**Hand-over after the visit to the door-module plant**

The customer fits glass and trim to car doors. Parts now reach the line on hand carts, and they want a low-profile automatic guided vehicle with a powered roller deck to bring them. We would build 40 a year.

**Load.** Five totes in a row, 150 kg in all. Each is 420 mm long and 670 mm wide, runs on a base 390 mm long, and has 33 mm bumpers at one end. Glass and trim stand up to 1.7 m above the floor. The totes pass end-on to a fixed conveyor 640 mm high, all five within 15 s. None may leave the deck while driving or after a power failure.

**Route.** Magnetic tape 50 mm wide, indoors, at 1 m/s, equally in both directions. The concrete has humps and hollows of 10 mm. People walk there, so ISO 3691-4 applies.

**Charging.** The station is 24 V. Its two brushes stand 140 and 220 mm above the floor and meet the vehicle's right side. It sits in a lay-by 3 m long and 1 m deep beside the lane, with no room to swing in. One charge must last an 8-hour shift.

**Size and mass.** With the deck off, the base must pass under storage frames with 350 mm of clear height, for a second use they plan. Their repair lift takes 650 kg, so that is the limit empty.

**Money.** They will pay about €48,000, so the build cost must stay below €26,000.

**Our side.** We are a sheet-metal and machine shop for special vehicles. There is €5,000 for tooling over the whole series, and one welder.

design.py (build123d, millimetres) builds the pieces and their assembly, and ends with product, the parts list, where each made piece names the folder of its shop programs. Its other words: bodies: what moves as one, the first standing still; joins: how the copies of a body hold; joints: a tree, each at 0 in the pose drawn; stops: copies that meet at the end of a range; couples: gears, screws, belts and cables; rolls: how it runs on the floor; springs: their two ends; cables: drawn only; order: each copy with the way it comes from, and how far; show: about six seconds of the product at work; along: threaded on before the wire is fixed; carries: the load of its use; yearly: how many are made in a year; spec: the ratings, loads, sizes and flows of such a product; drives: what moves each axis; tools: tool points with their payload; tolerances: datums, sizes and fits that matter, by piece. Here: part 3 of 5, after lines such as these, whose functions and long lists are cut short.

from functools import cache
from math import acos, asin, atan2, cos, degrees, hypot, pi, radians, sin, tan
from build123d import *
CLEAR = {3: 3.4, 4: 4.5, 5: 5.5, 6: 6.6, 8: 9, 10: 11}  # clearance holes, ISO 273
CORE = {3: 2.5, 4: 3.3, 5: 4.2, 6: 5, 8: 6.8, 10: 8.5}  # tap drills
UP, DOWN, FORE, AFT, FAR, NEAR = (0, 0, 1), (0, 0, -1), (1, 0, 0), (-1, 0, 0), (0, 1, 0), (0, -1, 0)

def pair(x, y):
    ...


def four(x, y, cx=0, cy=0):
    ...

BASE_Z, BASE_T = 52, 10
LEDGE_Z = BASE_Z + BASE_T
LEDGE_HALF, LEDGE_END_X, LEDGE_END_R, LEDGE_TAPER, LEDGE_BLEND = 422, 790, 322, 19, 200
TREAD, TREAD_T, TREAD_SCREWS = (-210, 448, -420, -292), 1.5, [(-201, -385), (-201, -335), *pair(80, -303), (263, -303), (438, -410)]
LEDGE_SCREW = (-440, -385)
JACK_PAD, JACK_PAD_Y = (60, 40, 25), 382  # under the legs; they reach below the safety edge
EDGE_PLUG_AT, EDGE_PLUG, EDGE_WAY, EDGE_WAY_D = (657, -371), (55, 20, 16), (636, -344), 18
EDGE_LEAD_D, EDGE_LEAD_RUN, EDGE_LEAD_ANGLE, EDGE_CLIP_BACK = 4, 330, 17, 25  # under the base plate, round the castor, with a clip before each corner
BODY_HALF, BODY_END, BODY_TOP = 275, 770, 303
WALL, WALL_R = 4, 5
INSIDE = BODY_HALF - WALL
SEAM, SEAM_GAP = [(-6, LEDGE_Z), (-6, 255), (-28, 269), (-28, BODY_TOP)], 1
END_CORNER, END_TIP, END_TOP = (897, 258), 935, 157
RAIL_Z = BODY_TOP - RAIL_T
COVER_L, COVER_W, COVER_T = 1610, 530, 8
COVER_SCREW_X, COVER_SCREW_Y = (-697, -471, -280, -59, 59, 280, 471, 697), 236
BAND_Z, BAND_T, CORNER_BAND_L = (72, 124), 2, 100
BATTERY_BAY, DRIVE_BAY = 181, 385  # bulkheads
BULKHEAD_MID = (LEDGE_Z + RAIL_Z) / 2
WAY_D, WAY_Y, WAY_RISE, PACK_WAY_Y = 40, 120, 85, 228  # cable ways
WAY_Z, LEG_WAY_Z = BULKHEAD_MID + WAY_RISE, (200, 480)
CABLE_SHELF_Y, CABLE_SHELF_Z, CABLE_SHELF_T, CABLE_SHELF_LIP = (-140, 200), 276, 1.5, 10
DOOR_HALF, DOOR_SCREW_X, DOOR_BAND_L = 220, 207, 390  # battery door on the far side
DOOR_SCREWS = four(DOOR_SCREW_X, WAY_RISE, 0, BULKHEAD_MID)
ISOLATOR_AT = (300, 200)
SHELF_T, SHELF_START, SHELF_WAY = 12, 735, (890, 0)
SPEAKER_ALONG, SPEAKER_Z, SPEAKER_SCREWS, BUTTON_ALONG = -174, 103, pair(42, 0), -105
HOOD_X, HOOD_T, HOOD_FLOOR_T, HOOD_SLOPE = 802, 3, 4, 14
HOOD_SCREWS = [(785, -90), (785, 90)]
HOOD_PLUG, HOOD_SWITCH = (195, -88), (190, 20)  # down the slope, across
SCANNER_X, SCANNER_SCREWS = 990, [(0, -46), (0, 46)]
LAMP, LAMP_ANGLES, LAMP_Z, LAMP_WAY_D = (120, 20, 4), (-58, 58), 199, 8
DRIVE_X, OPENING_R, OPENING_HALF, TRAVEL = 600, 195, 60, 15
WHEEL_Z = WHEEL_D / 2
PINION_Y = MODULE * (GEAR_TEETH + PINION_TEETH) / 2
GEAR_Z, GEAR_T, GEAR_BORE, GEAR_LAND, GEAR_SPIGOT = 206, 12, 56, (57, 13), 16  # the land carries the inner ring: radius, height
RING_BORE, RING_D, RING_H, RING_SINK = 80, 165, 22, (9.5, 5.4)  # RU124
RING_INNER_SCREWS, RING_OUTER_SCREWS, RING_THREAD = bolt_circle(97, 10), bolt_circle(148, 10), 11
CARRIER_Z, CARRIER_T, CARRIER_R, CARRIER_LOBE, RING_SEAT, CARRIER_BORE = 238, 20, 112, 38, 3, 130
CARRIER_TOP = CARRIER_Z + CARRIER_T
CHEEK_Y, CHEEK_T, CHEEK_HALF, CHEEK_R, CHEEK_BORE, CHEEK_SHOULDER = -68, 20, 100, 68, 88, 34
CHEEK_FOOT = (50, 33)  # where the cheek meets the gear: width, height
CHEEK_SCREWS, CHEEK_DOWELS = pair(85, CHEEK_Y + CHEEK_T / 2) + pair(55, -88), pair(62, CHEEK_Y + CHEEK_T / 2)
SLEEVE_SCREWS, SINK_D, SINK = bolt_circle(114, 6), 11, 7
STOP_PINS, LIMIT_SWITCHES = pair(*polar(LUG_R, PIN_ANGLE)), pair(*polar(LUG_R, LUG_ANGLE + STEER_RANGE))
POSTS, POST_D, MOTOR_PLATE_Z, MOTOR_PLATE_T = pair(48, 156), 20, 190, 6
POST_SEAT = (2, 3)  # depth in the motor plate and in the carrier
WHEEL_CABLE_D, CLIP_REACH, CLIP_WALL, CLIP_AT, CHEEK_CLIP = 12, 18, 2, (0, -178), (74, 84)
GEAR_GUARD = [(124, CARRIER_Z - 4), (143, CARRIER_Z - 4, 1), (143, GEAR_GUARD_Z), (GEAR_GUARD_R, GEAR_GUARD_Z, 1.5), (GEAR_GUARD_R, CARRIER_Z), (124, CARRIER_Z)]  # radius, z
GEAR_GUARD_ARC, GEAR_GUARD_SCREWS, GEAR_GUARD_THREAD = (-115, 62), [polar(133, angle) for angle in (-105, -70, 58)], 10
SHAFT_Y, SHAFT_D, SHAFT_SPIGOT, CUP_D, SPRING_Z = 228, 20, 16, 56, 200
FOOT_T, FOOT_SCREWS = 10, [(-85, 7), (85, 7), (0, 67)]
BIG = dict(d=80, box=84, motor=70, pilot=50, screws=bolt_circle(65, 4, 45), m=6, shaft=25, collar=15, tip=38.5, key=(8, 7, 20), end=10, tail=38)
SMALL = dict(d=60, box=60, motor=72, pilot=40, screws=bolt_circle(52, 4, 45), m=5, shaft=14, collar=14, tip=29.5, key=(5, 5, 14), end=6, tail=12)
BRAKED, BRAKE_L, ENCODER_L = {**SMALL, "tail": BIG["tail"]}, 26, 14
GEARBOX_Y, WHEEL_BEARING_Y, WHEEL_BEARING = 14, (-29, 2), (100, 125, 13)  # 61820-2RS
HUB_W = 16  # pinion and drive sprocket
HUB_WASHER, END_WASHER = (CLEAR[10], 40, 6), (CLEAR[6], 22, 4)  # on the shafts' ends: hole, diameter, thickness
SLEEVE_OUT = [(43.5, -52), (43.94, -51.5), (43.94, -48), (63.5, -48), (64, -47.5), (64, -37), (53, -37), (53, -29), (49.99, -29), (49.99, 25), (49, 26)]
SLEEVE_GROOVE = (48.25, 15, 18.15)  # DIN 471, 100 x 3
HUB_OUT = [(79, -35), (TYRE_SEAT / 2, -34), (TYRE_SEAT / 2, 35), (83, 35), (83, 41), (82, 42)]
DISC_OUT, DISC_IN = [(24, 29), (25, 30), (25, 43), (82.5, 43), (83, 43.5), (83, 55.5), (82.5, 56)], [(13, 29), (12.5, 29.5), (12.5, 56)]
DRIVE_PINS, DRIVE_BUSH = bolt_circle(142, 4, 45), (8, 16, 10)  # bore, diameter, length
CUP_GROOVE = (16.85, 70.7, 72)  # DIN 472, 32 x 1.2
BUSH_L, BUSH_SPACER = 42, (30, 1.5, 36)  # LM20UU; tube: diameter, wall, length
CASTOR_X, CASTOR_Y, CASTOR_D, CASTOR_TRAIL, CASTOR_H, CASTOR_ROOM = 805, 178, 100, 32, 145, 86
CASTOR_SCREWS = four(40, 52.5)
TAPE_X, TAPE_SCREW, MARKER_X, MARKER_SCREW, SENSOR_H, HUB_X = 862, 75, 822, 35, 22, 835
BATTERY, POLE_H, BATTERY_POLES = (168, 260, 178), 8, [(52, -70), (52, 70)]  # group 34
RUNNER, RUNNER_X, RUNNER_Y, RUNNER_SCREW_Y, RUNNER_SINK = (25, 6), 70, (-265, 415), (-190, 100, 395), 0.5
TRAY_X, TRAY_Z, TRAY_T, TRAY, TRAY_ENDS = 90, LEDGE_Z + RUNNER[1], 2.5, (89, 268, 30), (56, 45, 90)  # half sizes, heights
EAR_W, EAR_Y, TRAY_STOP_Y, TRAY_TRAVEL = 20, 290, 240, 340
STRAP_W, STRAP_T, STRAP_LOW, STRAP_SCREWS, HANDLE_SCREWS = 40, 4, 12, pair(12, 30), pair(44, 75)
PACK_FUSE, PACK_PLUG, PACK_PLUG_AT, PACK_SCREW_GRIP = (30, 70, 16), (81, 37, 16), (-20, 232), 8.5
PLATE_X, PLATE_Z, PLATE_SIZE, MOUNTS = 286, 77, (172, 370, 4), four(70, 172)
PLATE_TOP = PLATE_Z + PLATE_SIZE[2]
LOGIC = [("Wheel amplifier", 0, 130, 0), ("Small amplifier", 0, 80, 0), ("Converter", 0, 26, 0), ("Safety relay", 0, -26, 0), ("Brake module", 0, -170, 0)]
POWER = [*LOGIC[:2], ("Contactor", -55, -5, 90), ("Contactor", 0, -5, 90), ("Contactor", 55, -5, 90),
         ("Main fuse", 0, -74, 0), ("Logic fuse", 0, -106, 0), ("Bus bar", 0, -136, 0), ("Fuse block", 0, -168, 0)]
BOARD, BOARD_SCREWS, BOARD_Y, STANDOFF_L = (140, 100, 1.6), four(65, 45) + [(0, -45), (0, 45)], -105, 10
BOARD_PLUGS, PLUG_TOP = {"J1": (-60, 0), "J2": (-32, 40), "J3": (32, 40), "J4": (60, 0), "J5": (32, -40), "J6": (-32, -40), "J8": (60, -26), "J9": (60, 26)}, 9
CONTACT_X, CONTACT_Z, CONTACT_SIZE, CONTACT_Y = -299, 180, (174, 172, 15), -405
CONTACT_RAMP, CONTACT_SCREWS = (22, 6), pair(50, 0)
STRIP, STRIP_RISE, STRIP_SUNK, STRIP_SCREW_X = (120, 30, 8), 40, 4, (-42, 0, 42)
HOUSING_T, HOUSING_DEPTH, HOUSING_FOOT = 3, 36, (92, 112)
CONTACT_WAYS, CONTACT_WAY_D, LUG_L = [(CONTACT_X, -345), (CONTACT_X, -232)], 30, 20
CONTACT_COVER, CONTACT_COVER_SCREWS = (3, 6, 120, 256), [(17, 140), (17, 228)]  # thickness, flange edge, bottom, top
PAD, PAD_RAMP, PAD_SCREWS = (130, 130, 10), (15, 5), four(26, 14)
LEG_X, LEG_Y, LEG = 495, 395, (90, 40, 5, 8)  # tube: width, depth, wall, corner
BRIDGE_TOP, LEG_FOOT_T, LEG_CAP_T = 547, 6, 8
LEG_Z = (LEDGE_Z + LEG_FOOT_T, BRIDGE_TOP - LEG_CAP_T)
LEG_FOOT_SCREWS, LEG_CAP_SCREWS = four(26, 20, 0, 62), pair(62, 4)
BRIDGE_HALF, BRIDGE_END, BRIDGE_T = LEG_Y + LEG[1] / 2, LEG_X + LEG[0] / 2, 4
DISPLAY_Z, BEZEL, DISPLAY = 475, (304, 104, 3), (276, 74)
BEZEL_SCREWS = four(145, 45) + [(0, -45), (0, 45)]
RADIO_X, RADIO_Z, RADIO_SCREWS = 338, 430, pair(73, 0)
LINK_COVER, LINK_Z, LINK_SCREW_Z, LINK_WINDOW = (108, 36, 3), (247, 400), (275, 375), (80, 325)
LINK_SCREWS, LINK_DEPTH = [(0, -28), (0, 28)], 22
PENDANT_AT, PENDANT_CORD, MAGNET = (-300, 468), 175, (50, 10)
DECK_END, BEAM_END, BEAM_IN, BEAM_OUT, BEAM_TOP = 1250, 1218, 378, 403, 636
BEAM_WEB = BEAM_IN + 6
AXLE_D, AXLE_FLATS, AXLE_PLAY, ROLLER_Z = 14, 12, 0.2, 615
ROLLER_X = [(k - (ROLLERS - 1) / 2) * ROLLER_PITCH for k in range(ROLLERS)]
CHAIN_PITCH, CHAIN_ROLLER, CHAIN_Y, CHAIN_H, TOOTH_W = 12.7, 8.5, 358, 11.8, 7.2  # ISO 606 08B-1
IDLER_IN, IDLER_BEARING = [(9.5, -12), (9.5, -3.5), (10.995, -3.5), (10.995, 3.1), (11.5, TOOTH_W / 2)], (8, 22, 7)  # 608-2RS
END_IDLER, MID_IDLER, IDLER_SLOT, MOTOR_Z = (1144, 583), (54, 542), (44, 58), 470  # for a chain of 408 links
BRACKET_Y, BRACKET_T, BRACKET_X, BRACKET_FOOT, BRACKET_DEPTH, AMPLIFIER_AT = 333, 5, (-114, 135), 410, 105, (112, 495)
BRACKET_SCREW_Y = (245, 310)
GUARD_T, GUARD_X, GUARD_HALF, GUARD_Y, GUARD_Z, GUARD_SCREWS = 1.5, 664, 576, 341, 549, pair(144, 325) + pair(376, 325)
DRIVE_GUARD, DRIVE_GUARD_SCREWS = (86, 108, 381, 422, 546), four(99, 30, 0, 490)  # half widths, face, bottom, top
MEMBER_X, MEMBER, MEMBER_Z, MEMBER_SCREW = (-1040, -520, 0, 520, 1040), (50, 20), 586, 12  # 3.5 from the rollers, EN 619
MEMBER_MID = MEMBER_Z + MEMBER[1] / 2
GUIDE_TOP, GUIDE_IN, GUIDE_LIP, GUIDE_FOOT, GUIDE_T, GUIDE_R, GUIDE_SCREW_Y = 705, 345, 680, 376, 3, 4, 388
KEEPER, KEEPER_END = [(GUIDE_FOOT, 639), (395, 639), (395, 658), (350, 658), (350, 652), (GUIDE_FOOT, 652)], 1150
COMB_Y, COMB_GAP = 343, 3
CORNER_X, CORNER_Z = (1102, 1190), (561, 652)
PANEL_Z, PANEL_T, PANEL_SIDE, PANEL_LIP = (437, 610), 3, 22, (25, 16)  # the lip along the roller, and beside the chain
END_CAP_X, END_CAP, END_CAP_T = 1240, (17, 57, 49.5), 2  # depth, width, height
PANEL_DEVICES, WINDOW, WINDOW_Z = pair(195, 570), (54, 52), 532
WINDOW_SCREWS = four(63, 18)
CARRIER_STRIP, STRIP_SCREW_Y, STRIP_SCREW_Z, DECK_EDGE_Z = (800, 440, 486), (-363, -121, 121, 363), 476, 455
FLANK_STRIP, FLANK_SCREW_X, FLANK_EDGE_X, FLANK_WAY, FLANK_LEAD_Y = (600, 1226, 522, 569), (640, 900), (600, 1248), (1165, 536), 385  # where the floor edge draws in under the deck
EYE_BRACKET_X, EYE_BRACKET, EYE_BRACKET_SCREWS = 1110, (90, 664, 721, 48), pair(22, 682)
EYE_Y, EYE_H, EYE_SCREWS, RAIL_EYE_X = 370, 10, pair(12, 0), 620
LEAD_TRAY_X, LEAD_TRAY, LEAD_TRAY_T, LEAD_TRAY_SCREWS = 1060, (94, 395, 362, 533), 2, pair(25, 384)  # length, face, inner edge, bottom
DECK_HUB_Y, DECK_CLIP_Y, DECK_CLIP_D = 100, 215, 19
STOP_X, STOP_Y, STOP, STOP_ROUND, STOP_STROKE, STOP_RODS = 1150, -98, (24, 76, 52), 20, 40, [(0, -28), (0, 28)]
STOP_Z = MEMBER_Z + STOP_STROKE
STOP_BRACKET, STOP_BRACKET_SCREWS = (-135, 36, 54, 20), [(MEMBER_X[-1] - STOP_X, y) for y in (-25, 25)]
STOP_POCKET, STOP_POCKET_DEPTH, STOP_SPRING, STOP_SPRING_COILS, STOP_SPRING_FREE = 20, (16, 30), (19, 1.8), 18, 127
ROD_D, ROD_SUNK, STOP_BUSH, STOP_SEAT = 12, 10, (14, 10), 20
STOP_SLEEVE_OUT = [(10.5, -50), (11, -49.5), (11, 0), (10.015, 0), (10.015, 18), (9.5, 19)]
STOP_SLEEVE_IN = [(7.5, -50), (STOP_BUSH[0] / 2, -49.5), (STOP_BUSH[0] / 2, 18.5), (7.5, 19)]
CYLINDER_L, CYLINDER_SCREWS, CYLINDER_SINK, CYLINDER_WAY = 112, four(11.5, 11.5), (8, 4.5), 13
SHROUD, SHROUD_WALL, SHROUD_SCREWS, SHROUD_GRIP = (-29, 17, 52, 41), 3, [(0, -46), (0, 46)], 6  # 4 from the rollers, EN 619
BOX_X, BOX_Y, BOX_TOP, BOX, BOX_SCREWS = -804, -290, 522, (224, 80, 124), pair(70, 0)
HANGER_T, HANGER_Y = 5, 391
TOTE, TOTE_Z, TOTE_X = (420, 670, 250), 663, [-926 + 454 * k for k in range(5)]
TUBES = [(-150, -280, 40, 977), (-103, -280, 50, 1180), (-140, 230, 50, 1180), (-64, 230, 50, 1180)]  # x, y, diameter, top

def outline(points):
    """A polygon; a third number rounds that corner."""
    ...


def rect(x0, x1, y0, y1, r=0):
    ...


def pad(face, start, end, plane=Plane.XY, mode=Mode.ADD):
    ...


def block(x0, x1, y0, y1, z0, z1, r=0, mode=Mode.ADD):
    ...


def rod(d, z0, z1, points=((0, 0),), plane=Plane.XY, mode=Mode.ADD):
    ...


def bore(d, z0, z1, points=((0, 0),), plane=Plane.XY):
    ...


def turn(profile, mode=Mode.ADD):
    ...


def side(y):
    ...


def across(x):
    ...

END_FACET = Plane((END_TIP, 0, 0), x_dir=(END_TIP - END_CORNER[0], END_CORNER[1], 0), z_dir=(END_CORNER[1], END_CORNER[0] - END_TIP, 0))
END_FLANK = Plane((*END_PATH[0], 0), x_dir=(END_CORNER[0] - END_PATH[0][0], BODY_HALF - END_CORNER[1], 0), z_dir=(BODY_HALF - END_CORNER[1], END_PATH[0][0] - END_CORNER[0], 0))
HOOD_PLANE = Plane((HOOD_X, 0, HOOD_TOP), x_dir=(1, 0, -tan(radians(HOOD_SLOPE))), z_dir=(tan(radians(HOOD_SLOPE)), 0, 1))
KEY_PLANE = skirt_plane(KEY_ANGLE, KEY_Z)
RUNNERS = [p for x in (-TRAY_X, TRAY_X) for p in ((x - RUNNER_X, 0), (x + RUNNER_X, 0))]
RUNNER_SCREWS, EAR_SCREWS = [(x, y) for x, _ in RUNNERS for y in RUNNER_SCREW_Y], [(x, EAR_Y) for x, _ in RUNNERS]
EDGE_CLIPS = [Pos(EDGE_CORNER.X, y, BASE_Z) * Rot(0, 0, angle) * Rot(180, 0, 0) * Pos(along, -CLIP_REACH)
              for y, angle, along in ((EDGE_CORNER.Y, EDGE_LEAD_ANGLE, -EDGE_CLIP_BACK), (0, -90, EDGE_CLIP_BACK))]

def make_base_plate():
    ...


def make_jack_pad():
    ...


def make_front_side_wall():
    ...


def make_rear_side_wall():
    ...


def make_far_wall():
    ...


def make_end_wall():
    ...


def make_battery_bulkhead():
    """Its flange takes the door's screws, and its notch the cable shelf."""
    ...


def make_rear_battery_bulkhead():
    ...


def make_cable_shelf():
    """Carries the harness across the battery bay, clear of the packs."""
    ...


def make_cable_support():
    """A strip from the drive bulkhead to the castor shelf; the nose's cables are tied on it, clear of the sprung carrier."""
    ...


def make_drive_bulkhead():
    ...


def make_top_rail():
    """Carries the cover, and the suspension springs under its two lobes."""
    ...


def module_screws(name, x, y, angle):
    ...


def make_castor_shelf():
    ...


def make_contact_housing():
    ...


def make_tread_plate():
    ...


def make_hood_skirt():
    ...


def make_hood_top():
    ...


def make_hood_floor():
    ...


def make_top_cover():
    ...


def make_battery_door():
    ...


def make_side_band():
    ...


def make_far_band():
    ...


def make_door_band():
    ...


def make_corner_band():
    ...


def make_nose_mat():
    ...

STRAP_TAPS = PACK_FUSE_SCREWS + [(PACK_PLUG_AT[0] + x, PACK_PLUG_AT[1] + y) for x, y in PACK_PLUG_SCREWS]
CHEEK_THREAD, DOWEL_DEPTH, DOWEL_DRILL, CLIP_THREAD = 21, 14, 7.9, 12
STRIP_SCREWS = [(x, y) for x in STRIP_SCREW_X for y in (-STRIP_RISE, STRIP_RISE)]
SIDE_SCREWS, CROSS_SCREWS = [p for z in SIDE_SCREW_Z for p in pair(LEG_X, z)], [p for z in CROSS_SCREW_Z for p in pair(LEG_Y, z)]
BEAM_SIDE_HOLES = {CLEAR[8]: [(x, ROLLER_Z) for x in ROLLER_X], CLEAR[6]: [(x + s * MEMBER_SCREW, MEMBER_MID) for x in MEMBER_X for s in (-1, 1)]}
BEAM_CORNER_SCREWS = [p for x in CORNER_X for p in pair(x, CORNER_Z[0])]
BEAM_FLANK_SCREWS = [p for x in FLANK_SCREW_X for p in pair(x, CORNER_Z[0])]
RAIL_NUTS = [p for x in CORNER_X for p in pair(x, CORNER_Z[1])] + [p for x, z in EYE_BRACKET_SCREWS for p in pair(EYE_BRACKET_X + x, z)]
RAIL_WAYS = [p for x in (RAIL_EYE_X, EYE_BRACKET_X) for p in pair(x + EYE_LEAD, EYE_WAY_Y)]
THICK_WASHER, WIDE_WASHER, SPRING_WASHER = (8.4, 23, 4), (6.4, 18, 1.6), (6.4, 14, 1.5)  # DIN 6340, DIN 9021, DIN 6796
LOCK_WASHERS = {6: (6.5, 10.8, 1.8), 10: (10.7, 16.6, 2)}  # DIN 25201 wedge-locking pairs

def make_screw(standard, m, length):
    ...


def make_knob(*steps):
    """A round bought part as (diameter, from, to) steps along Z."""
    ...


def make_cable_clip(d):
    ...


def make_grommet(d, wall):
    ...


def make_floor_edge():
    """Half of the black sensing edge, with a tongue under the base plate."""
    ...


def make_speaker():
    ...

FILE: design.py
@cache
def make_mushroom():
    with BuildPart() as button:
        turn([(0, -42), (10, -42), (10, -14), (11, -14), (11, 1), (14.5, 1), (14.5, 12), (10, 12), (10, 20), (20, 20), (20, 34, 9), (0, 36)])
    return button.part


@cache
def make_display():
    x, y = DISPLAY[0] / 2, DISPLAY[1] / 2
    with BuildPart() as display:
        block(-BEZEL[0] / 2, BEZEL[0] / 2, -BEZEL[1] / 2, BEZEL[1] / 2, -32, 0, 3)
        block(-x, x, -y, y, 0, BRIDGE_T + 1, 2)
        bore(4, -10, 0, BEZEL_SCREWS)
    return display.part


@cache
def make_keypad(columns):
    with BuildPart() as keypad:
        Box(13 * columns + 2, 62, 1, align=(Align.CENTER, Align.CENTER, Align.MIN))
        with Locations((0, 0, 1.5)), GridLocations(13, 15, columns, 4):
            Box(9, 10, 1)
    return keypad.part


@cache
def make_case(length, width, depth, m=0, screws=(), lens=None):
    """A bought case behind a panel at z = 0, with tapped holes and a lens that looks through."""
    with BuildPart() as case:
        block(-length / 2, length / 2, -width / 2, width / 2, -depth, 0, min(3, width / 4))
        if lens:
            block(-lens[0] / 2, lens[0] / 2, -lens[1] / 2, lens[1] / 2, 0, 1, 3)
        if screws:
            bore(m, -10 if m in CORE else -depth, 0, screws)
    return case.part


@cache
def make_pendant():
    with BuildPart() as pendant:
        block(-62, 62, -42, 42, 0, 62, 26)
        fillet(pendant.faces().sort_by(Axis.Z)[-1].edges(), 9)
        rod(30, 58, 118, [(0, 36)], Plane.YZ)
        add(Solid.make_cone(8, 5, PENDANT_CORD - 118, Plane((118, 0, 36), z_dir=FORE)))
        rod(30, 62, 76)
        rod(8, -100, -58, [(0, 36)], Plane.YZ)
        bore(MAGNET[0] + 0.1, 0, MAGNET[1])
    return pendant.part


@cache
def make_pendant_face():
    with BuildPart() as face:
        block(-46, 46, -31, 31, 62, 63.5, 14)
        bore(31, 62, 64)
        rod(9, 63.5, 66, four(33, 17))
    return face.part


@cache
def make_deck_box():
    x, y, z = (v / 2 for v in BOX)
    with BuildPart() as box:
        pad(rect(-x, x, -z, z, 5), 3 - y, y, Plane.XZ)
        pad(rect(3 - x, x - 3, 3 - z, z - 8, 3), -y, y - 3, Plane.XZ, Mode.SUBTRACT)
        rod(8, y - 11, y - 3, BOARD_SCREWS, Plane.XZ)
        bore(3, y - 11, y - 3, BOARD_SCREWS, Plane.XZ)
        bore(6, z - 8, z, BOX_SCREWS)
        rod(10, 3 - y, y - 3, four(x - 7, z - 12), Plane.XZ)
        bore(4, 3 - y, 15 - y, four(x - 7, z - 12), Plane.XZ)
    return box.part


@cache
def make_deck_box_lid():
    x, z = BOX[0] / 2, BOX[2] / 2
    with BuildPart() as lid:
        block(-x, x, -z, z, 0, 3, 5)
        rod(20, 3, 14, BOX_GLANDS)
        bore(8.4, 0, 14, BOX_GLANDS)
        bore(CLEAR[4], 0, 3, four(x - 7, z - 12))
    return lid.part


BOX_GLANDS = [BOARD_PLUGS[name] for name in ("J1", "J2", "J3", "J5", "J6")]


# The load: totes with their dunnage, door glass and trim
@cache
def make_tote():
    x, y, h = TOTE[0] / 2, TOTE[1] / 2, TOTE[2]
    ends = [(-122, 122, 12, 135), (-122, -46, 143, 214), (46, 122, 143, 214), (-40, 40, 143, 186), (-122, -46, 220, 242), (-40, 40, 220, 242),
            (46, 122, 220, 242), (-166, -130, 85, 242), (130, 166, 85, 242)]
    flanks = [(-200, 200, 12, 135), (-200, -68, 143, 242), (-62, 62, 143, 242), (68, 200, 143, 242), (-275, -215, 88, 242), (215, 275, 88, 242)]
    with BuildPart() as tote:
        block(-x, x, -y, y, 0, h, 8)
        block(16 - x, x - 16, 20 - y, y - 20, 5, h, 4, Mode.SUBTRACT)
        for s in (-1, 1):
            for recess in ends:
                pad(rect(*recess), s * y - 14, s * y + 14, Plane.XZ, Mode.SUBTRACT)
            for recess in flanks:
                pad(rect(*recess), s * x - 11, s * x + 11, Plane.YZ, Mode.SUBTRACT)
            bore(6, s * y - 8, s * y + 8, four(176, 44, 0, 170), Plane.XZ)
        pad(rect(-40, 40, 191, 216), -y, y, Plane.XZ, Mode.SUBTRACT)
    return tote.part


@cache
def make_dunnage():
    x, y, low = TOTE[0] / 2 - 17, TOTE[1] / 2 - 21, TOTE_Z + 5
    rim = TOTE_Z + TOTE[2] - 10
    with BuildPart() as dunnage:
        block(-x, x, -y, y, low, low + 12, 4)
        for v, top in ((-50, 1062), (0, 1194), (50, 1062), (100, 1062)):
            pad(outline([(-180, low), (180, low), (180, top, 10), (-180, top, 10)]), -v - 9, 9 - v, Plane.XZ)
        for u in (-60, 20, 100):
            block(u - 4, u + 4, -y, -55, low, rim)
        for v in (-200, -130, 170):
            block(-x, x, v - 4, v + 4, low, rim)
        for u, v, d, top in TUBES:
            rod(d, low, top, [(u, v)])
        for u, v, d, top in TUBES:
            bore(d - 12, low + 12, top, [(u, v)])
    return dunnage.part


GLASS_Z = TOTE_Z + 17
FRONT_GLASS = [(-170, GLASS_Z), (180, GLASS_Z), (180, 1020, 300), (106, 1270, 600), (13, 1504, 20), (-138, 1562, 12), (-143, 1365, 90), (-201, 1324, 50), (-229, 1262, 15), (-172, 1170, 120)]
REAR_GLASS = [(-180, GLASS_Z), (180, GLASS_Z), (180, 1130, 100), (104, 1268, 120), (109, 1359, 20), (38, 1425, 20), (-143, 1415, 40), (-181, 1193, 300)]


def make_glass(points):
    with BuildPart() as glass:
        pad(outline(points), -2, 2, Plane.XZ)
    return glass.part


def make_trim(holder, width, top, lean):
    """A strip that stands in its tube and curves by lean above it."""
    mouth = holder[3]
    spine = [(0, GLASS_Z, holder[2] - 20), (0, mouth, width), (lean / 4, (mouth + top) / 2, width), (lean, top, width)]
    with BuildPart() as trim:
        pad(outline([(x + w / 2, z) for x, z, w in spine] + [(x - w / 2, z) for x, z, w in spine[::-1]]), -8, 8, Plane.XZ)
    return trim.part


@cache
def make_isolator():
    with BuildPart() as isolator:
        add(make_knob((44, 0, 8), (22, -16, 0), (21, -56, -16)))
        block(-26, 26, -5, 5, 8, 28, 3)
    return isolator.part


@cache
def make_eye():
    return make_case(32, 20, EYE_H, CLEAR[3], tuple(EYE_SCREWS))


# Where the copies stand
TURN = Rot(0, 0, 180)


def on(plane, points=((0, 0),), lift=0):
    return [plane.location * Pos(*p, lift) for p in points]


def above(z, points):
    return [Pos(*p, z) for p in points]


def below(z, points):
    return [Pos(*p, z) * Rot(180, 0, 0) for p in points]


def both(places):
    """The front's copies, then the rear's."""
    return places + [TURN * p for p in places]


def drives(places):
    return both([Pos(DRIVE_X, 0, 0) * p for p in places])


def stops(places):
    return both([Pos(STOP_X, STOP_Y, 0) * p for p in places])


def legs(places):
    return both([Pos(x, -LEG_Y, 0) * p for x in (LEG_X, -LEG_X) for p in places])


def packs(places):
    return [pack * p for pack in PACKS for p in places]


def totes(places):
    return [Pos(x, 0, 0) * p for x in TOTE_X for p in places]


def modules(name):
    return [end * Pos(PLATE_X + x, y, PLATE_TOP) * Rot(0, 0, angle) for end, layout in ((Pos(), LOGIC), (TURN, POWER)) for n, x, y, angle in layout if n == name]


def facing_far(x, y, z):
    return Plane((x, y, z), x_dir=FORE, z_dir=FAR)


def roller(x):
    return facing_far(x, 0, ROLLER_Z)


def behind(motor, size, depth):
    return motor.offset(-size["box"] - size["motor"] - depth)


def eye_screws(eyes):
    return [eye * Pos(*p) for eye in eyes for p in EYE_SCREWS]


GEAR_TOP, BAND_MID, BOARD_TOP = GEAR_Z + GEAR_T, sum(BAND_Z) / 2, PLATE_Z + STANDOFF_L + BOARD[2]
RING_Z, BATTERY_TOP = GEAR_Z + GEAR_LAND[1], TRAY_Z + TRAY_T + BATTERY[2]
STOP_BASE, BOX_MID, LINK_Y = MEMBER_Z - STOP_BRACKET[3], BOX_TOP - BOX[2] / 2, -LEG_Y - LINK_COVER[1] / 2
LINK_AT = (-BRIDGE_END - LINK_WINDOW[0], LINK_WINDOW[1])
FAR_FACE, SIDE_FACE, CORNER_FACE, PANEL_FACE = Plane((0, BODY_HALF, 0), x_dir=AFT, z_dir=FAR), side(-BRIDGE_HALF - BRIDGE_T), side(-BEAM_OUT - PANEL_T), across(DECK_END)
CONTACT_FACE = Plane((CONTACT_X, CONTACT_Y, CONTACT_Z), x_dir=FORE, z_dir=NEAR)
CHEEK_FACE = Plane((0, CHEEK_Y + CHEEK_T, WHEEL_Z), x_dir=FORE, z_dir=NEAR)

AXLE, WHEEL_MOTOR, CONVEYOR_MOTOR = facing_far(0, 0, WHEEL_Z), facing_far(0, GEARBOX_Y, WHEEL_Z), facing_far(0, BRACKET_Y, MOTOR_Z)
STEERING_MOTOR = Plane((0, PINION_Y, MOTOR_PLATE_Z), x_dir=NEAR, z_dir=UP)
BOX_LID, DECK_BOARD = facing_far(BOX_X, BOX_Y + BOX[1] / 2 - 3, BOX_MID), facing_far(BOX_X, BOX_Y - BOX[1] / 2 + 11, BOX_MID)
FLANK_BAND = END_FLANK.location * Pos(CORNER_BAND_L / 2 + 1, BAND_MID)
PENDANT = across(BRIDGE_END + BRIDGE_T).location * Pos(*PENDANT_AT) * Rot(0, 0, -16)
SHAFTS, CASTORS, BATTERIES = [(0, SHAFT_Y), (0, -SHAFT_Y)], four(CASTOR_X, CASTOR_Y), four(TRAY_X, BATTERY[1] / 2 + 1)
BOARD_POSTS, BOX_POSTS = [(PLATE_X + x, BOARD_Y + y) for x, y in BOARD_SCREWS], [(BOX_X + x, BOX_Y) for x, _ in BOX_SCREWS]
LID_SCREWS = four(BOX[0] / 2 - 7, BOX[2] / 2 - 12)
AXLES = [(x, ROLLER_Z) for x in ROLLER_X]
PACKS, STRAP_TOP, STRIP_NUT_Z = [Pos(x, 0, 0) for x in (-TRAY_X, TRAY_X)], BATTERY_TOP + STRAP_T, -WIDE_WASHER[2] - 5.2
IDLERS = on(side(CHAIN_Y), pair(*END_IDLER)) + [facing_far(x, CHAIN_Y, z).location for x, z in pair(*MID_IDLER)]
LUGS = [CONTACT_FACE.location * Pos(x, z, STRIP_NUT_Z) * Rot(0, 180, 0) for x, z in ((STRIP_SCREW_X[0], STRIP_RISE), (STRIP_SCREW_X[1], -STRIP_RISE))]
DECK_CLIPS = [Pos(MEMBER_X[k], s * DECK_CLIP_Y, MEMBER_Z) * Rot(0, 180, 90 + 90 * s) for k, s in ((1, -1), (2, -1), (1, 1), (2, 1), (3, 1))]
END_EYES, REFLECTORS = (below(EYE_BRACKET[2] - GUIDE_T - EYE_H, pair(EYE_BRACKET_X, y)) for y in (-EYE_Y, EYE_Y))
HANGING = Pos(0, DECK_HUB_Y, MEMBER_Z) * Rot(180, 0, 90)
DECK_HUBS, DECK_FUSES = [TURN * Pos(MEMBER_X[-1], 0) * HANGING, HANGING, Pos(MEMBER_X[-1], 0) * HANGING], Pos(MEMBER_X[1], 0) * HANGING
WHEEL_CLIPS = [Pos(*CLIP_AT, CARRIER_TOP), CHEEK_FACE.location * Pos(*CHEEK_CLIP, CHEEK_FOOT[0]) * TURN]
LEAD_TRAYS, END_CAP_Y = [TURN * Pos(x, 0) for x in (LEAD_TRAY_X, -LEAD_TRAY_X)], COMB_Y + END_CAP[1] / 2
TOTE_EYES = [Pos(x, 0, MEMBER_Z + MEMBER[1] + EYE_H) * Rot(0, 0, 90) for x in MEMBER_X] + above(GUIDE_TOP + EYE_H, pair(RAIL_EYE_X, -EYE_Y))

PLACES = {
    # Chassis
    "Base plate": [Pos(0, 0, BASE_Z)],
    "Jack pad": above(BASE_Z - JACK_PAD[2] / 2, four(LEG_X, JACK_PAD_Y)),
    "Front side wall": on(side(-INSIDE)),
    "Rear side wall": on(side(-INSIDE)),
    "Far wall": [side(BODY_HALF).location, TURN * side(-INSIDE).location],
    "End wall": both([Pos()]),
    "Battery bulkhead": [Pos(BATTERY_BAY, 0, BULKHEAD_MID)],
    "Rear battery bulkhead": [Pos(-BATTERY_BAY, 0, BULKHEAD_MID)],
    "Cable shelf": [Pos(0, 0, CABLE_SHELF_Z)],
    "Drive bulkhead": both(on(across(DRIVE_BAY))),
    "Top rail": both([Pos(0, 0, RAIL_Z)]),
    "Castor shelf": both([Pos(0, 0, CASTOR_H)]),
    "Cable support": both([Pos()]),
    "Contact housing": [Pos(CONTACT_X, CONTACT_Y, 0)],
    "Hood skirt": both([Pos()]),
    "Hood top": both(on(HOOD_PLANE)),
    "Hood floor": both([Pos(0, 0, END_TOP)]),
    "Hood screw": both(above(END_TOP + HOOD_FLOOR_T, HOOD_SCREWS)),
    "Top cover": [Pos(0, 0, BODY_TOP)],
    "Cover screw": above(BODY_TOP + COVER_T, [(x, s * COVER_SCREW_Y) for x in COVER_SCREW_X for s in (-1, 1)]),
    "Battery door": on(side(BODY_HALF)),
    "Door screw": on(FAR_FACE, DOOR_SCREWS),
    "Side band": on(side(-BODY_HALF), [(0, BAND_MID)]),
    "Far band": on(FAR_FACE, pair((BODY_END + DOOR_HALF + SEAM_GAP) / 2, BAND_MID)),
    "Door band": on(FAR_FACE, [(0, BAND_MID)]),
    "Corner band": both([FLANK_BAND, Pos(0, 0, 2 * BAND_MID) * Rot(180, 0, 0) * FLANK_BAND]),
    "Nose mat": both([Pos(0, 0, LEDGE_Z)]),
    "Floor edge": both([Pos()]),
    "Edge plug": both([Pos(*EDGE_PLUG_AT, LEDGE_Z + EDGE_PLUG[2]) * Rot(0, 0, LEDGE_TAPER)]),
    "Tread plate": [Pos(0, 0, LEDGE_Z)],
    "Tread screw": above(LEDGE_Z + TREAD_T, TREAD_SCREWS) + above(LEDGE_Z, [LEDGE_SCREW]),
    "Grommet": both(on(across(DRIVE_BAY), [(y, WAY_Z) for y in (-WAY_Y, 0, WAY_Y)])) + [TURN * p for p in on(across(BATTERY_BAY), [(-PACK_WAY_Y, WAY_Z)])] + on(side(BODY_HALF), pair(LEG_X, LEG_WAY_Z[0])),
    "Shelf grommet": both(above(CASTOR_H, [SHELF_WAY])),
    "Contact grommet": above(BASE_Z, CONTACT_WAYS),
    "Edge grommet": both(above(BASE_Z, [EDGE_WAY])),
    "Edge lead clip": both(EDGE_CLIPS),
    "Edge lead screw": both([clip * Pos(0, 0, CLIP_WALL) for clip in EDGE_CLIPS]),
    # Nose fittings
    "Speaker": both(on(END_FACET, [(SPEAKER_ALONG, SPEAKER_Z)])),
    "Speaker screw": both(on(END_FACET, [(SPEAKER_ALONG + x, SPEAKER_Z) for x, _ in SPEAKER_SCREWS], 2)),
    "Start button": both(on(END_FACET, [(BUTTON_ALONG, SPEAKER_Z)])) + on(FAR_FACE, [(-ISOLATOR_AT[0], ISOLATOR_AT[1])]),
    "Button nut": both(on(END_FACET, [(BUTTON_ALONG, SPEAKER_Z)], -WALL - 5)) + on(FAR_FACE, pair(*ISOLATOR_AT), -WALL - 5),
    "Obstacle sensor": both(below(END_TOP, [(SCANNER_X, 0)])),
    "Obstacle sensor screw": both(below(END_TOP - 4, [(SCANNER_X, y) for _, y in SCANNER_SCREWS])),
    "Signal lamp": both([Pos(HOOD_X, 0, LAMP_Z) * Rot(0, 0, angle) for angle in LAMP_ANGLES]),
    "Hood key switch": both(on(KEY_PLANE)),
    "Pendant socket": both(on(HOOD_PLANE, [HOOD_PLUG], HOOD_T)),
    "Brake release button": both(on(HOOD_PLANE, [HOOD_SWITCH], HOOD_T)),
    "Hood nut": both(on(KEY_PLANE, lift=-HOOD_T - 4.2) + on(HOOD_PLANE, [HOOD_PLUG, HOOD_SWITCH], -4)),
    "Sensor hub": both([Pos(HUB_X, 0, END_TOP) * Rot(0, 0, 90)]),
    "Sensor hub screw": both(above(END_TOP + 3, module_screws("Sensor hub", HUB_X, 0, 90))),
    "Tape sensor": both(below(BASE_Z, [(TAPE_X, 0)])),
    "Marker sensor": both(below(BASE_Z, [(MARKER_X, 0)])),
    "Floor sensor screw": both(below(BASE_Z - SENSOR_H + 6, [(x, s * y) for x, y in ((TAPE_X, TAPE_SCREW), (MARKER_X, MARKER_SCREW)) for s in (-1, 1)])),
    # Drive units
    "Wheel sleeve": drives(on(AXLE)),
    "Wheel bearing inner": drives([AXLE.offset(y).location for y in WHEEL_BEARING_Y]),
    "Wheel bearing outer": drives([AXLE.offset(y).location for y in WHEEL_BEARING_Y]),
    "Circlip": drives(on(AXLE.offset(SLEEVE_GROOVE[1]))),
    "Wheel hub": drives(on(AXLE)),
    "Drive pin": drives(on(AXLE, DRIVE_PINS, HUB_OUT[-1][1] - DOWEL_DEPTH + 1)),
    "Drive disc": drives(on(AXLE)),
    "Drive bush": drives(on(AXLE, DRIVE_PINS, DISC_OUT[2][1])),
    "Tyre": drives(on(AXLE)),
    "Wheel cheek": drives(on(CHEEK_FACE)),
    "Sleeve screw": drives(on(CHEEK_FACE, SLEEVE_SCREWS, CHEEK_T - SINK)),
    "Wheel gearbox": drives(on(WHEEL_MOTOR)),
    "Wheel output shaft": drives(on(WHEEL_MOTOR)),
    "Wheel stator": drives(on(WHEEL_MOTOR)),
    "Wheel rotor": drives(on(WHEEL_MOTOR)),
    "Wheel brake": drives(on(behind(WHEEL_MOTOR, BIG, BRAKE_L))),
    "Wheel encoder": drives(on(behind(WHEEL_MOTOR, BIG, BRAKE_L + ENCODER_L))),
    "Gearbox screw": drives(on(AXLE, BIG["screws"], SLEEVE_OUT[-1][1] - SINK)),
    "Wheel key": drives(on(WHEEL_MOTOR)),
    "Hub washer": drives(on(AXLE.offset(DISC_OUT[-1][1]))),
    "Hub lock washer": drives(on(AXLE.offset(DISC_OUT[-1][1] + HUB_WASHER[2]))),
    "Hub screw": drives(on(AXLE.offset(DISC_OUT[-1][1] + HUB_WASHER[2] + LOCK_WASHERS[10][2]))),
    "Cheek dowel": drives(above(GEAR_Z - 13, CHEEK_DOWELS)),
    "Steering gear": drives([Pos(0, 0, GEAR_Z)]),
    "Cheek screw": drives(above(GEAR_TOP, CHEEK_SCREWS)),
    "Slewing ring inner": drives([Pos(0, 0, RING_Z)]),
    "Slewing ring outer": drives([Pos(0, 0, RING_Z)]),
    "Inner ring screw": drives(above(RING_Z + RING_H - RING_SINK[1], RING_INNER_SCREWS)),
    "Carrier": drives([Pos(0, 0, CARRIER_Z)]),
    "Outer ring screw": drives(below(RING_Z + RING_SINK[1], RING_OUTER_SCREWS)),
    "Stop pin": drives(above(GEAR_TOP + 3, STOP_PINS)),
    "Limit switch": drives(above(GEAR_TOP + 12, LIMIT_SWITCHES)),
    "Limit switch nut": drives(above(CARRIER_TOP, LIMIT_SWITCHES)),
    "Cable clip": drives(WHEEL_CLIPS),
    "Clip screw": drives([clip * Pos(0, 0, CLIP_WALL) for clip in WHEEL_CLIPS]),
    "Gear guard": drives([Pos()]),
    "Gear guard screw": drives(below(GEAR_GUARD[0][1], GEAR_GUARD_SCREWS)),
    "Spring cup": drives(above(0, SHAFTS)),
    "Ball bush": drives([Pos(*p, CUP_GROOVE[2] + z) for p in SHAFTS for z in (BUSH_L + BUSH_SPACER[2], 0)]),
    "Bush spacer": drives(above(CUP_GROOVE[2] + BUSH_L, SHAFTS)),
    "Bush circlip": drives(above(CUP_GROOVE[1], SHAFTS)),
    "Suspension spring": drives(above(SPRING_Z, SHAFTS)),
    "Guide shaft": drives(above(0, SHAFTS)),
    "Shaft foot": drives(both([Pos(0, SHAFT_Y, BASE_Z - FOOT_T)])),
    "Shaft washer": drives(below(BASE_Z - FOOT_T, SHAFTS)),
    "Shaft screw": drives(below(BASE_Z - FOOT_T - THICK_WASHER[2], SHAFTS)),
    "Foot bolt": drives(both(below(BASE_Z - FOOT_T, [(x, SHAFT_Y + y) for x, y in FOOT_SCREWS[2:]]))),
    "Draw bolt": drives(both(below(BASE_Z - FOOT_T, [(x, SHAFT_Y + y) for x, y in FOOT_SCREWS[:2]]))),
    "Steering motor plate": drives([Pos(0, 0, MOTOR_PLATE_Z)]),
    "Motor post": drives(above(MOTOR_PLATE_Z + MOTOR_PLATE_T - POST_SEAT[0], POSTS)),
    "Post screw": drives(below(MOTOR_PLATE_Z, POSTS)),
    "Steering gearbox": drives(on(STEERING_MOTOR)),
    "Steering output shaft": drives(on(STEERING_MOTOR)),
    "Steering stator": drives(on(STEERING_MOTOR.rotated((0, 0, -90)))),
    "Steering rotor": drives(on(STEERING_MOTOR)),
    "Steering encoder": drives(on(behind(STEERING_MOTOR, SMALL, ENCODER_L))),
    "Steering key": drives(on(STEERING_MOTOR)),
    "Steering lock washer": drives(on(STEERING_MOTOR.offset(SMALL["collar"] + HUB_W + END_WASHER[2]))),
    "Steering shaft screw": drives(on(STEERING_MOTOR.offset(SMALL["collar"] + HUB_W + END_WASHER[2] + LOCK_WASHERS[6][2]))),
    "Steering motor screw": drives(on(STEERING_MOTOR, SMALL["screws"], MOTOR_PLATE_T)),
    "Steering pinion": drives(on(STEERING_MOTOR.offset(SMALL["collar"]))),
    # Conveyor drive
    "Conveyor gearbox": on(CONVEYOR_MOTOR),
    "Conveyor output shaft": on(CONVEYOR_MOTOR),
    "Conveyor stator": on(CONVEYOR_MOTOR),
    "Conveyor rotor": on(CONVEYOR_MOTOR),
    "Conveyor brake": on(behind(CONVEYOR_MOTOR, BRAKED, BRAKE_L)),
    "Conveyor encoder": on(behind(CONVEYOR_MOTOR, BRAKED, BRAKE_L + ENCODER_L)),
    "Conveyor key": on(CONVEYOR_MOTOR),
    "Conveyor lock washer": on(CONVEYOR_MOTOR.offset(SMALL["collar"] + HUB_W + END_WASHER[2])),
    "Conveyor shaft screw": on(CONVEYOR_MOTOR.offset(SMALL["collar"] + HUB_W + END_WASHER[2] + LOCK_WASHERS[6][2])),
    "End washer": drives(on(STEERING_MOTOR.offset(SMALL["collar"] + HUB_W))) + on(CONVEYOR_MOTOR.offset(SMALL["collar"] + HUB_W)),
    "Conveyor motor screw": on(CONVEYOR_MOTOR, SMALL["screws"], BRACKET_T),
    "Drive sprocket": on(CONVEYOR_MOTOR.offset(CHAIN_Y - BRACKET_Y)),
    "Motor bracket": [Pos()],
    "Motor bracket screw": below(MEMBER_Z - BRACKET_T, [(0, y) for y in BRACKET_SCREW_Y]),
    "Conveyor amplifier": [side(BRACKET_Y).location * Pos(*AMPLIFIER_AT) * Rot(0, 0, 90)],
    "Conveyor amplifier screw": on(side(BRACKET_Y - 3), module_screws("Small amplifier", *AMPLIFIER_AT, 90)),
    "Idler": IDLERS,
    "Idler stand": IDLERS,
    "Idler bearing inner": [p * Pos(0, 0, -IDLER_BEARING[2] / 2) for p in IDLERS],
    "Idler bearing outer": [p * Pos(0, 0, -IDLER_BEARING[2] / 2) for p in IDLERS],
    "End idler screw": [p * Pos(0, 0, IDLER_BEARING[2] / 2) for p in IDLERS[:2]],
    "Middle idler screw": [p * Pos(0, 0, IDLER_BEARING[2] / 2) for p in IDLERS[2:]],
    "Idler washer": on(side(BRACKET_Y), pair(*MID_IDLER)),
    "Idler nut": on(side(BRACKET_Y - THICK_WASHER[2]), pair(*MID_IDLER)),
    "Chain": on(side(CHAIN_Y)),
    "Chain guard": above(0, pair(GUARD_X, 0)),
    "Chain guard screw": below(MEMBER_Z - GUARD_T, [(x, GUARD_SCREWS[0][1]) for x in MEMBER_X if x]),
    "Drive guard": [Pos()],
    "Drive guard screw": [facing_far(x, BRACKET_Y + BRACKET_T + GUARD_T, z).location for x, z in DRIVE_GUARD_SCREWS],
    # Castors
    "Castor plate": above(0, CASTORS),
    "Castor fork": above(0, CASTORS),
    "Castor wheel": [side(y).location * Pos(x - CASTOR_TRAIL, CASTOR_D / 2) for x, y in CASTORS],
    "Castor bolt": below(CASTOR_H - 6, [(x + u, y + v) for x, y in CASTORS for u, v in CASTOR_SCREWS]),
    # Batteries and controls
    "Tray runner": above(LEDGE_Z, RUNNERS),
    "Runner screw": above(TRAY_Z - RUNNER_SINK, RUNNER_SCREWS),
    "Tray stop screw": above(LEDGE_Z, pair(TRAY_X, TRAY_STOP_Y)),
    "Battery tray": packs([Pos(0, 0, TRAY_Z)]),
    "Tray screw": above(TRAY_Z + TRAY_T, EAR_SCREWS),
    "Tray handle": packs([facing_far(0, TRAY[1], TRAY_Z + HANDLE_SCREWS[0][1]).location]),
    "Handle screw": packs(on(side(TRAY[1] - TRAY_T), [(x, TRAY_Z + z) for x, z in HANDLE_SCREWS])),
    "Battery": above(TRAY_Z + TRAY_T, BATTERIES),
    "Battery strap": packs([Pos(0, 0, TRAY_Z)]),
    "Strap screw": packs(both(on(side(-TRAY[1]), [(x, TRAY_Z + z) for x, z in STRAP_SCREWS]))),
    "Pack fuse": packs([Pos(0, 0, STRAP_TOP)]),
    "Pack plug": packs([Pos(*PACK_PLUG_AT, STRAP_TOP)]),
    "Pack screw": packs(above(STRAP_TOP + PACK_SCREW_GRIP, STRAP_TAPS)),
    "Isolator": on(FAR_FACE, [ISOLATOR_AT]),
    "Rubber mount": both(above(LEDGE_Z, [(PLATE_X + x, y) for x, y in MOUNTS])),
    "Mount screw": both(above(PLATE_TOP, [(PLATE_X + x, y) for x, y in MOUNTS])),
    "Logic plate": [Pos(PLATE_X, 0, PLATE_Z)],
    "Power plate": [TURN * Pos(PLATE_X, 0, PLATE_Z)],
    "Wheel amplifier": modules("Wheel amplifier"),
    "Small amplifier": modules("Small amplifier"),
    "Converter": modules("Converter"),
    "Safety relay": modules("Safety relay"),
    "Brake module": modules("Brake module"),
    "Contactor": modules("Contactor"),
    "Main fuse": modules("Main fuse"),
    "Logic fuse": modules("Logic fuse"),
    "Bus bar": modules("Bus bar"),
    "Fuse block": modules("Fuse block"),
    "Logic module screw": above(PLATE_TOP + 3, [(PLATE_X + x, y) for module in LOGIC for x, y in module_screws(*module)]),
    "Power module screw": above(PLATE_TOP + 3, [(-PLATE_X - x, -y) for module in POWER for x, y in module_screws(*module)]),
    "Standoff": above(PLATE_Z, BOARD_POSTS),
    "Controller board": [Pos(PLATE_X, BOARD_Y, PLATE_Z + STANDOFF_L)],
    "Controller board screw": above(BOARD_TOP, BOARD_POSTS),
    # Charging contacts
    "Contact block": on(CONTACT_FACE),
    "Contact strip": on(CONTACT_FACE, [(0, -STRIP_RISE), (0, STRIP_RISE)], CONTACT_SIZE[2] - STRIP_SUNK),
    "Strip sleeve": on(CONTACT_FACE, STRIP_SCREWS),
    "Strip screw": on(CONTACT_FACE, STRIP_SCREWS, CONTACT_SIZE[2] - STRIP_SUNK + STRIP[2]),
    "Strip washer": on(CONTACT_FACE, STRIP_SCREWS, -WIDE_WASHER[2]),
    "Strip nut": on(CONTACT_FACE, STRIP_SCREWS, STRIP_NUT_Z),
    "Cable lug": LUGS,
    "Lug washer": [p * Pos(0, 0, 1.5) for p in LUGS],
    "Lug nut": [p * Pos(0, 0, 1.5 + SPRING_WASHER[2]) for p in LUGS],
    "Housing nut": [facing_far(CONTACT_X + x, CONTACT_Y + HOUSING_T, CONTACT_Z).location for x, _ in CONTACT_SCREWS],
    "Contact block screw": on(CONTACT_FACE, CONTACT_SCREWS, CONTACT_SIZE[2]),
    "Contact cover": [Pos(CONTACT_X, CONTACT_Y, 0)],
    "Contact cover screw": [Pos(CONTACT_X, CONTACT_Y) * half * p for half in (Pos(), Pos(0, 2 * CONTACT_COVER_SCREWS[0][0]) * TURN) for p in on(across(CONTACT_SIZE[0] / 2), CONTACT_COVER_SCREWS)],
    "Rubbing pad": on(side(-BRIDGE_HALF), pair(LEG_X, CONTACT_Z)),
    "Pad screw": on(side(-BRIDGE_HALF - PAD[2]), [(x + u, z + v) for x, z in pair(LEG_X, CONTACT_Z) for u, v in PAD_SCREWS]),
    # Bridge
    "Leg": legs([Pos()]),
    "Leg foot": legs([Pos(0, 0, LEDGE_Z)]),
    "Leg cap": legs([Pos(0, 0, LEG_Z[1])]),
    "Leg bolt": legs(above(LEG_Z[0], LEG_FOOT_SCREWS)),
    "Leg grommet": on(side(LEG_Y - LEG[1] / 2 + LEG[2]), [p for z in LEG_WAY_Z for p in pair(LEG_X, z)]),
    "Panel side plate": on(side(-BRIDGE_HALF)),
    "Far side plate": [TURN * side(-BRIDGE_HALF).location],
    "Side plate screw": both(on(SIDE_FACE, SIDE_SCREWS)),
    "Cross plate": both(on(across(BRIDGE_END))),
    "Cross plate screw": both(on(across(BRIDGE_END + BRIDGE_T), CROSS_SCREWS)),
    "Display": on(side(-BRIDGE_HALF), [(0, DISPLAY_Z)]),
    "Display window": on(SIDE_FACE, [(-60, DISPLAY_Z)], 1.5),
    "Function keypad": on(SIDE_FACE, [(56, DISPLAY_Z)], 1),
    "Number keypad": on(SIDE_FACE, [(114, DISPLAY_Z)], 1),
    "Display bezel": on(SIDE_FACE, [(0, DISPLAY_Z)]),
    "Bezel screw": on(SIDE_FACE, [(x, DISPLAY_Z + z) for x, z in BEZEL_SCREWS], BEZEL[2]),
    "Radio": on(side(-BRIDGE_HALF), [(RADIO_X, RADIO_Z)]),
    "Melody unit": on(side(-BRIDGE_HALF), [(-RADIO_X, RADIO_Z)]),
    "Radio screw": on(SIDE_FACE, [p for x, _ in RADIO_SCREWS for p in pair(RADIO_X + x, RADIO_Z)]),
    "Link cover": [Pos(-BRIDGE_END, LINK_Y, 0)],
    "Link cover screw": [TURN * p for p in on(across(BRIDGE_END + LINK_COVER[2]), [(LEG_Y, z) for z in LINK_SCREW_Z])],
    "Charger link": on(side(LINK_Y + LINK_COVER[2]), [LINK_AT]),
    "Charger link screw": [TURN * p for p in on(side(-LINK_Y - LINK_COVER[2] - LINK_DEPTH), [(-LINK_AT[0], LINK_AT[1] + z) for _, z in LINK_SCREWS])],
    "Pendant": [PENDANT],
    "Pendant keys": [PENDANT],
    "Pendant magnet": [PENDANT],
    # Deck
    "Deck beam": both([Pos()]),
    "Deck bolt": legs(below(LEG_Z[1], LEG_CAP_SCREWS)),
    "Cross member": [Pos(x, 0, MEMBER_MID) * Rot(0, 0, 180 * (x == MEMBER_X[0])) for x in MEMBER_X],
    "Member screw": both(on(side(-BEAM_WEB), BEAM_SIDE_HOLES[CLEAR[6]])),
    "Roller tube": [roller(x).location for x in ROLLER_X],
    "Roller sprocket": [roller(x).offset(CHAIN_Y).location for x in ROLLER_X],
    "Roller axle": [roller(x).location for x in ROLLER_X],
    "Axle bolt": both(on(side(-BEAM_WEB), AXLES)),
    "Guide rail": both([Pos()]),
    "Rail nut": both([facing_far(x, GUIDE_T - BEAM_OUT, z).location for x, z in RAIL_NUTS]),
    "Rail grommet": [TURN * p for p in above(GUIDE_TOP - GUIDE_T, RAIL_WAYS)],
    "Chain keeper": [Pos()],
    "Keeper sleeve": above(KEEPER[0][1], [(x, GUIDE_SCREW_Y) for x in MEMBER_X]),
    "Sprocket guard": [Pos()],
    "Keeper screw": above(KEEPER[2][1] + GUARD_T, [(x, GUIDE_SCREW_Y) for x in MEMBER_X]),
    "Rail screw": above(BEAM_TOP + GUIDE_T, [(x, -GUIDE_SCREW_Y) for x in MEMBER_X]),
    "Rail plug": both(above(GUIDE_TOP, [(x, GUIDE_SCREW_Y) for x in MEMBER_X])),
    "Corner plate": both(on(side(-BEAM_OUT)) + on(side(BEAM_OUT + PANEL_T))),
    "Lower corner screw": both(on(CORNER_FACE, BEAM_CORNER_SCREWS + BEAM_FLANK_SCREWS, PANEL_T)),
    "Upper corner screw": both(on(CORNER_FACE, [(x, CORNER_Z[1]) for x, _ in BEAM_CORNER_SCREWS])),
    "End panel": both([Pos(DECK_END, 0, 0)]),
    "End cap": both(above(PANEL_Z[1], [(END_CAP_X, y) for y in (-END_CAP_Y, END_CAP_Y)])),
    "Stop button": both(on(PANEL_FACE, PANEL_DEVICES[:1])),
    "Stop button disc": both(on(PANEL_FACE, PANEL_DEVICES[:1])),
    "Deck key switch": both(on(PANEL_FACE, PANEL_DEVICES[1:])),
    "Panel nut": both(on(PANEL_FACE, PANEL_DEVICES, -PANEL_T - 5)),
    "Docking link": both(on(PANEL_FACE, [(0, WINDOW_Z)], -PANEL_T)),
    "Docking link screw": both(on(PANEL_FACE, [(y, WINDOW_Z + z) for y, z in WINDOW_SCREWS])),
    "Edge carrier": both(on(PANEL_FACE)),
    "Edge carrier nut": both([p * Rot(180, 0, 0) for p in on(PANEL_FACE, [(y, STRIP_SCREW_Z) for y in STRIP_SCREW_Y], -PANEL_T)]),
    "Edge carrier screw": both(on(PANEL_FACE, [(y, STRIP_SCREW_Z) for y in STRIP_SCREW_Y], PANEL_T)),
    "Deck edge": both([Pos(DECK_END + PANEL_T, 0, DECK_EDGE_Z)]),
    "Flank carrier": both(on(CORNER_FACE) + on(side(BEAM_OUT + 2 * PANEL_T))),
    "Flank spacer": both(on(side(-BEAM_OUT), BEAM_FLANK_SCREWS)),
    "Flank edge": both([Pos(sum(FLANK_EDGE_X) / 2, s * (BEAM_OUT + 2 * PANEL_T), FLANK_WAY[1]) * Rot(0, 0, 90 * s) for s in (-1, 1)]),
    "Eye bracket": [end * Pos(x * EYE_BRACKET_X, 0) for end, x in ((Pos(), -1), (Pos(), 1), (TURN, 1), (TURN, -1))],
    "Eye bracket screw": both(on(CORNER_FACE, [(s * EYE_BRACKET_X + x, z) for s in (1, -1) for x, z in EYE_BRACKET_SCREWS])),
    "End eye": END_EYES,
    "Reflector": REFLECTORS,
    "End eye screw": eye_screws(REFLECTORS + END_EYES),
    "End eye nut": [p * Pos(0, 0, -EYE_H - GUIDE_T - 2.4) for p in eye_screws(REFLECTORS + END_EYES)],
    "Lead tray": LEAD_TRAYS,
    "Lead tray screw": [tray * p for tray in LEAD_TRAYS for p in below(BRIDGE_TOP - LEAD_TRAY_T, LEAD_TRAY_SCREWS)],
    "Tote eye": TOTE_EYES,
    "Tote eye screw": eye_screws(TOTE_EYES),
    "Deck hub": DECK_HUBS,
    "Deck fuse block": [DECK_FUSES],
    "Deck hub screw": [hub * Pos(*p, 3) for hub in DECK_HUBS + [DECK_FUSES] for p in module_screws("Deck hub", 0, 0, 0)],
    "Deck clip": DECK_CLIPS,
    "Deck clip screw": [clip * Pos(0, 0, CLIP_WALL) for clip in DECK_CLIPS],
    # Tote stops
    "Stop bracket": stops([Pos(0, 0, STOP_BASE)]),
    "Stop bracket screw": stops(below(STOP_BASE, STOP_BRACKET_SCREWS)),
    "Stop sleeve": stops(above(STOP_BASE, STOP_RODS)),

    "Stop bush": stops([Pos(*p, STOP_BASE + z) for p in STOP_RODS for z in (STOP_SLEEVE_IN[0][1], STOP_SLEEVE_IN[-1][1] - STOP_BUSH[1])]),
    "Stop block": stops([Pos(0, 0, STOP_Z)]),
    "Shoulder screw": stops(below(STOP_BASE + STOP_SLEEVE_OUT[0][1], STOP_RODS)),
    "Stop spring": stops([Pos(0, 0, MEMBER_Z - STOP_POCKET_DEPTH[0])]),
    "Stop cylinder": stops([Pos(0, 0, STOP_BASE)]),
    "Stop rod": stops([Pos(0, 0, STOP_BASE)]),
    "Cylinder screw": stops(above(MEMBER_Z - CYLINDER_SINK[1], CYLINDER_SCREWS)),
    "Stop shroud": stops([Pos(0, 0, MEMBER_Z)]),
    "Shroud screw": stops(above(MEMBER_Z + SHROUD_GRIP, SHROUD_SCREWS)),
    # Deck box
    "Box hanger": [Pos(BOX_X, BOX_Y, BRIDGE_TOP - HANGER_T)],
    "Hanger screw": below(BRIDGE_TOP - HANGER_T, [(BOX_X + x, -HANGER_Y) for x, _ in BOX_SCREWS]),
    "Box spacer": above(BOX_TOP, BOX_POSTS),
    "Box screw": above(BRIDGE_TOP, BOX_POSTS),
    "Deck box": [Pos(BOX_X, BOX_Y, BOX_MID)],
    "Deck box lid": on(BOX_LID),
    "Lid screw": on(BOX_LID, LID_SCREWS, 3),
    "Deck board": on(DECK_BOARD),
    "Deck board screw": on(DECK_BOARD, BOARD_SCREWS, BOARD[2]),
    # Load
    "Tote": totes([Pos(0, 0, TOTE_Z)]),
    "Tote skid": totes([Pos(0, 0, TOTE_Z)]),
    "Tote bumper": totes(above(TOTE_Z + TOTE[2] - 3, [(TOTE[0] / 2 + 16.5, y) for y in (-300, 300)])),
    "Dunnage": totes([Pos()]),
    "Front door glass": totes([Pos(0, -11, 0)]),
    "Rear door glass": totes([Pos(0, 11, 0)]),
    "Belt moulding": totes(above(0, [TUBES[0][:2]])),
    "Pillar trim": totes(above(0, [TUBES[1][:2]])),
    "Glass run": totes(above(0, [TUBES[2][:2]])),
    "Division bar": totes(above(0, [TUBES[3][:2]])),
}

if __name__ == "__main__":
    assembly = Compound(children=[
        *[place * make_base_plate() for place in PLACES["Base plate"]],  # Base plate
        *[place * make_jack_pad() for place in PLACES["Jack pad"]],  # Jack pad
        *[place * make_front_side_wall() for place in PLACES["Front side wall"]],  # Front side wall
        *[place * make_rear_side_wall() for place in PLACES["Rear side wall"]],  # Rear side wall
        *[place * make_far_wall() for place in PLACES["Far wall"]],  # Far wall
        *[place * make_end_wall() for place in PLACES["End wall"]],  # End wall
        *[place * make_battery_bulkhead() for place in PLACES["Battery bulkhead"]],  # Battery bulkhead
        *[place * make_rear_battery_bulkhead() for place in PLACES["Rear battery bulkhead"]],  # Rear battery bulkhead
        *[place * make_cable_shelf() for place in PLACES["Cable shelf"]],  # Cable shelf
        *[place * make_drive_bulkhead() for place in PLACES["Drive bulkhead"]],  # Drive bulkhead
        *[place * make_top_rail() for place in PLACES["Top rail"]],  # Top rail
        *[place * make_castor_shelf() for place in PLACES["Castor shelf"]],  # Castor shelf
        *[place * make_cable_support() for place in PLACES["Cable support"]],  # Cable support
        *[place * make_contact_housing() for place in PLACES["Contact housing"]],  # Contact housing
        *[place * make_hood_skirt() for place in PLACES["Hood skirt"]],  # Hood skirt
        *[place * make_hood_top() for place in PLACES["Hood top"]],  # Hood top
        *[place * make_hood_floor() for place in PLACES["Hood floor"]],  # Hood floor
        *[place * make_screw("ISO4762", 6, 12) for place in PLACES["Hood screw"]],  # Hood screw
        *[place * make_top_cover() for place in PLACES["Top cover"]],  # Top cover
        *[place * make_screw("ISO7380", 6, 20) for place in PLACES["Cover screw"]],  # Cover screw
        *[place * make_battery_door() for place in PLACES["Battery door"]],  # Battery door
        *[place * make_screw("ISO7380", 4, 10) for place in PLACES["Door screw"]],  # Door screw
        *[place * make_side_band() for place in PLACES["Side band"]],  # Side band
        *[place * make_far_band() for place in PLACES["Far band"]],  # Far band
        *[place * make_door_band() for place in PLACES["Door band"]],  # Door band
        *[place * make_corner_band() for place in PLACES["Corner band"]],  # Corner band
        *[place * make_nose_mat() for place in PLACES["Nose mat"]],  # Nose mat
        *[place * make_floor_edge() for place in PLACES["Floor edge"]],  # Floor edge
        *[place * make_case(*EDGE_PLUG) for place in PLACES["Edge plug"]],  # Edge plug
        *[place * make_tread_plate() for place in PLACES["Tread plate"]],  # Tread plate
        *[place * make_screw("ISO7380", 5, 10) for place in PLACES["Tread screw"]],  # Tread screw
        *[place * make_grommet(WAY_D, WALL) for place in PLACES["Grommet"]],  # Grommet
        *[place * make_grommet(WAY_D, SHELF_T) for place in PLACES["Shelf grommet"]],  # Shelf grommet
        *[place * make_grommet(CONTACT_WAY_D, BASE_T) for place in PLACES["Contact grommet"]],  # Contact grommet
        *[place * make_grommet(EDGE_WAY_D, BASE_T) for place in PLACES["Edge grommet"]],  # Edge grommet
        *[place * make_cable_clip(EDGE_LEAD_D) for place in PLACES["Edge lead clip"]],  # Edge lead clip
        *[place * make_screw("ISO7380", 5, 10) for place in PLACES["Edge lead screw"]],  # Edge lead screw
        *[place * make_speaker() for place in PLACES["Speaker"]],  # Speaker
        *[place * make_screw("ISO7380", 3, 6) for place in PLACES["Speaker screw"]],  # Speaker screw
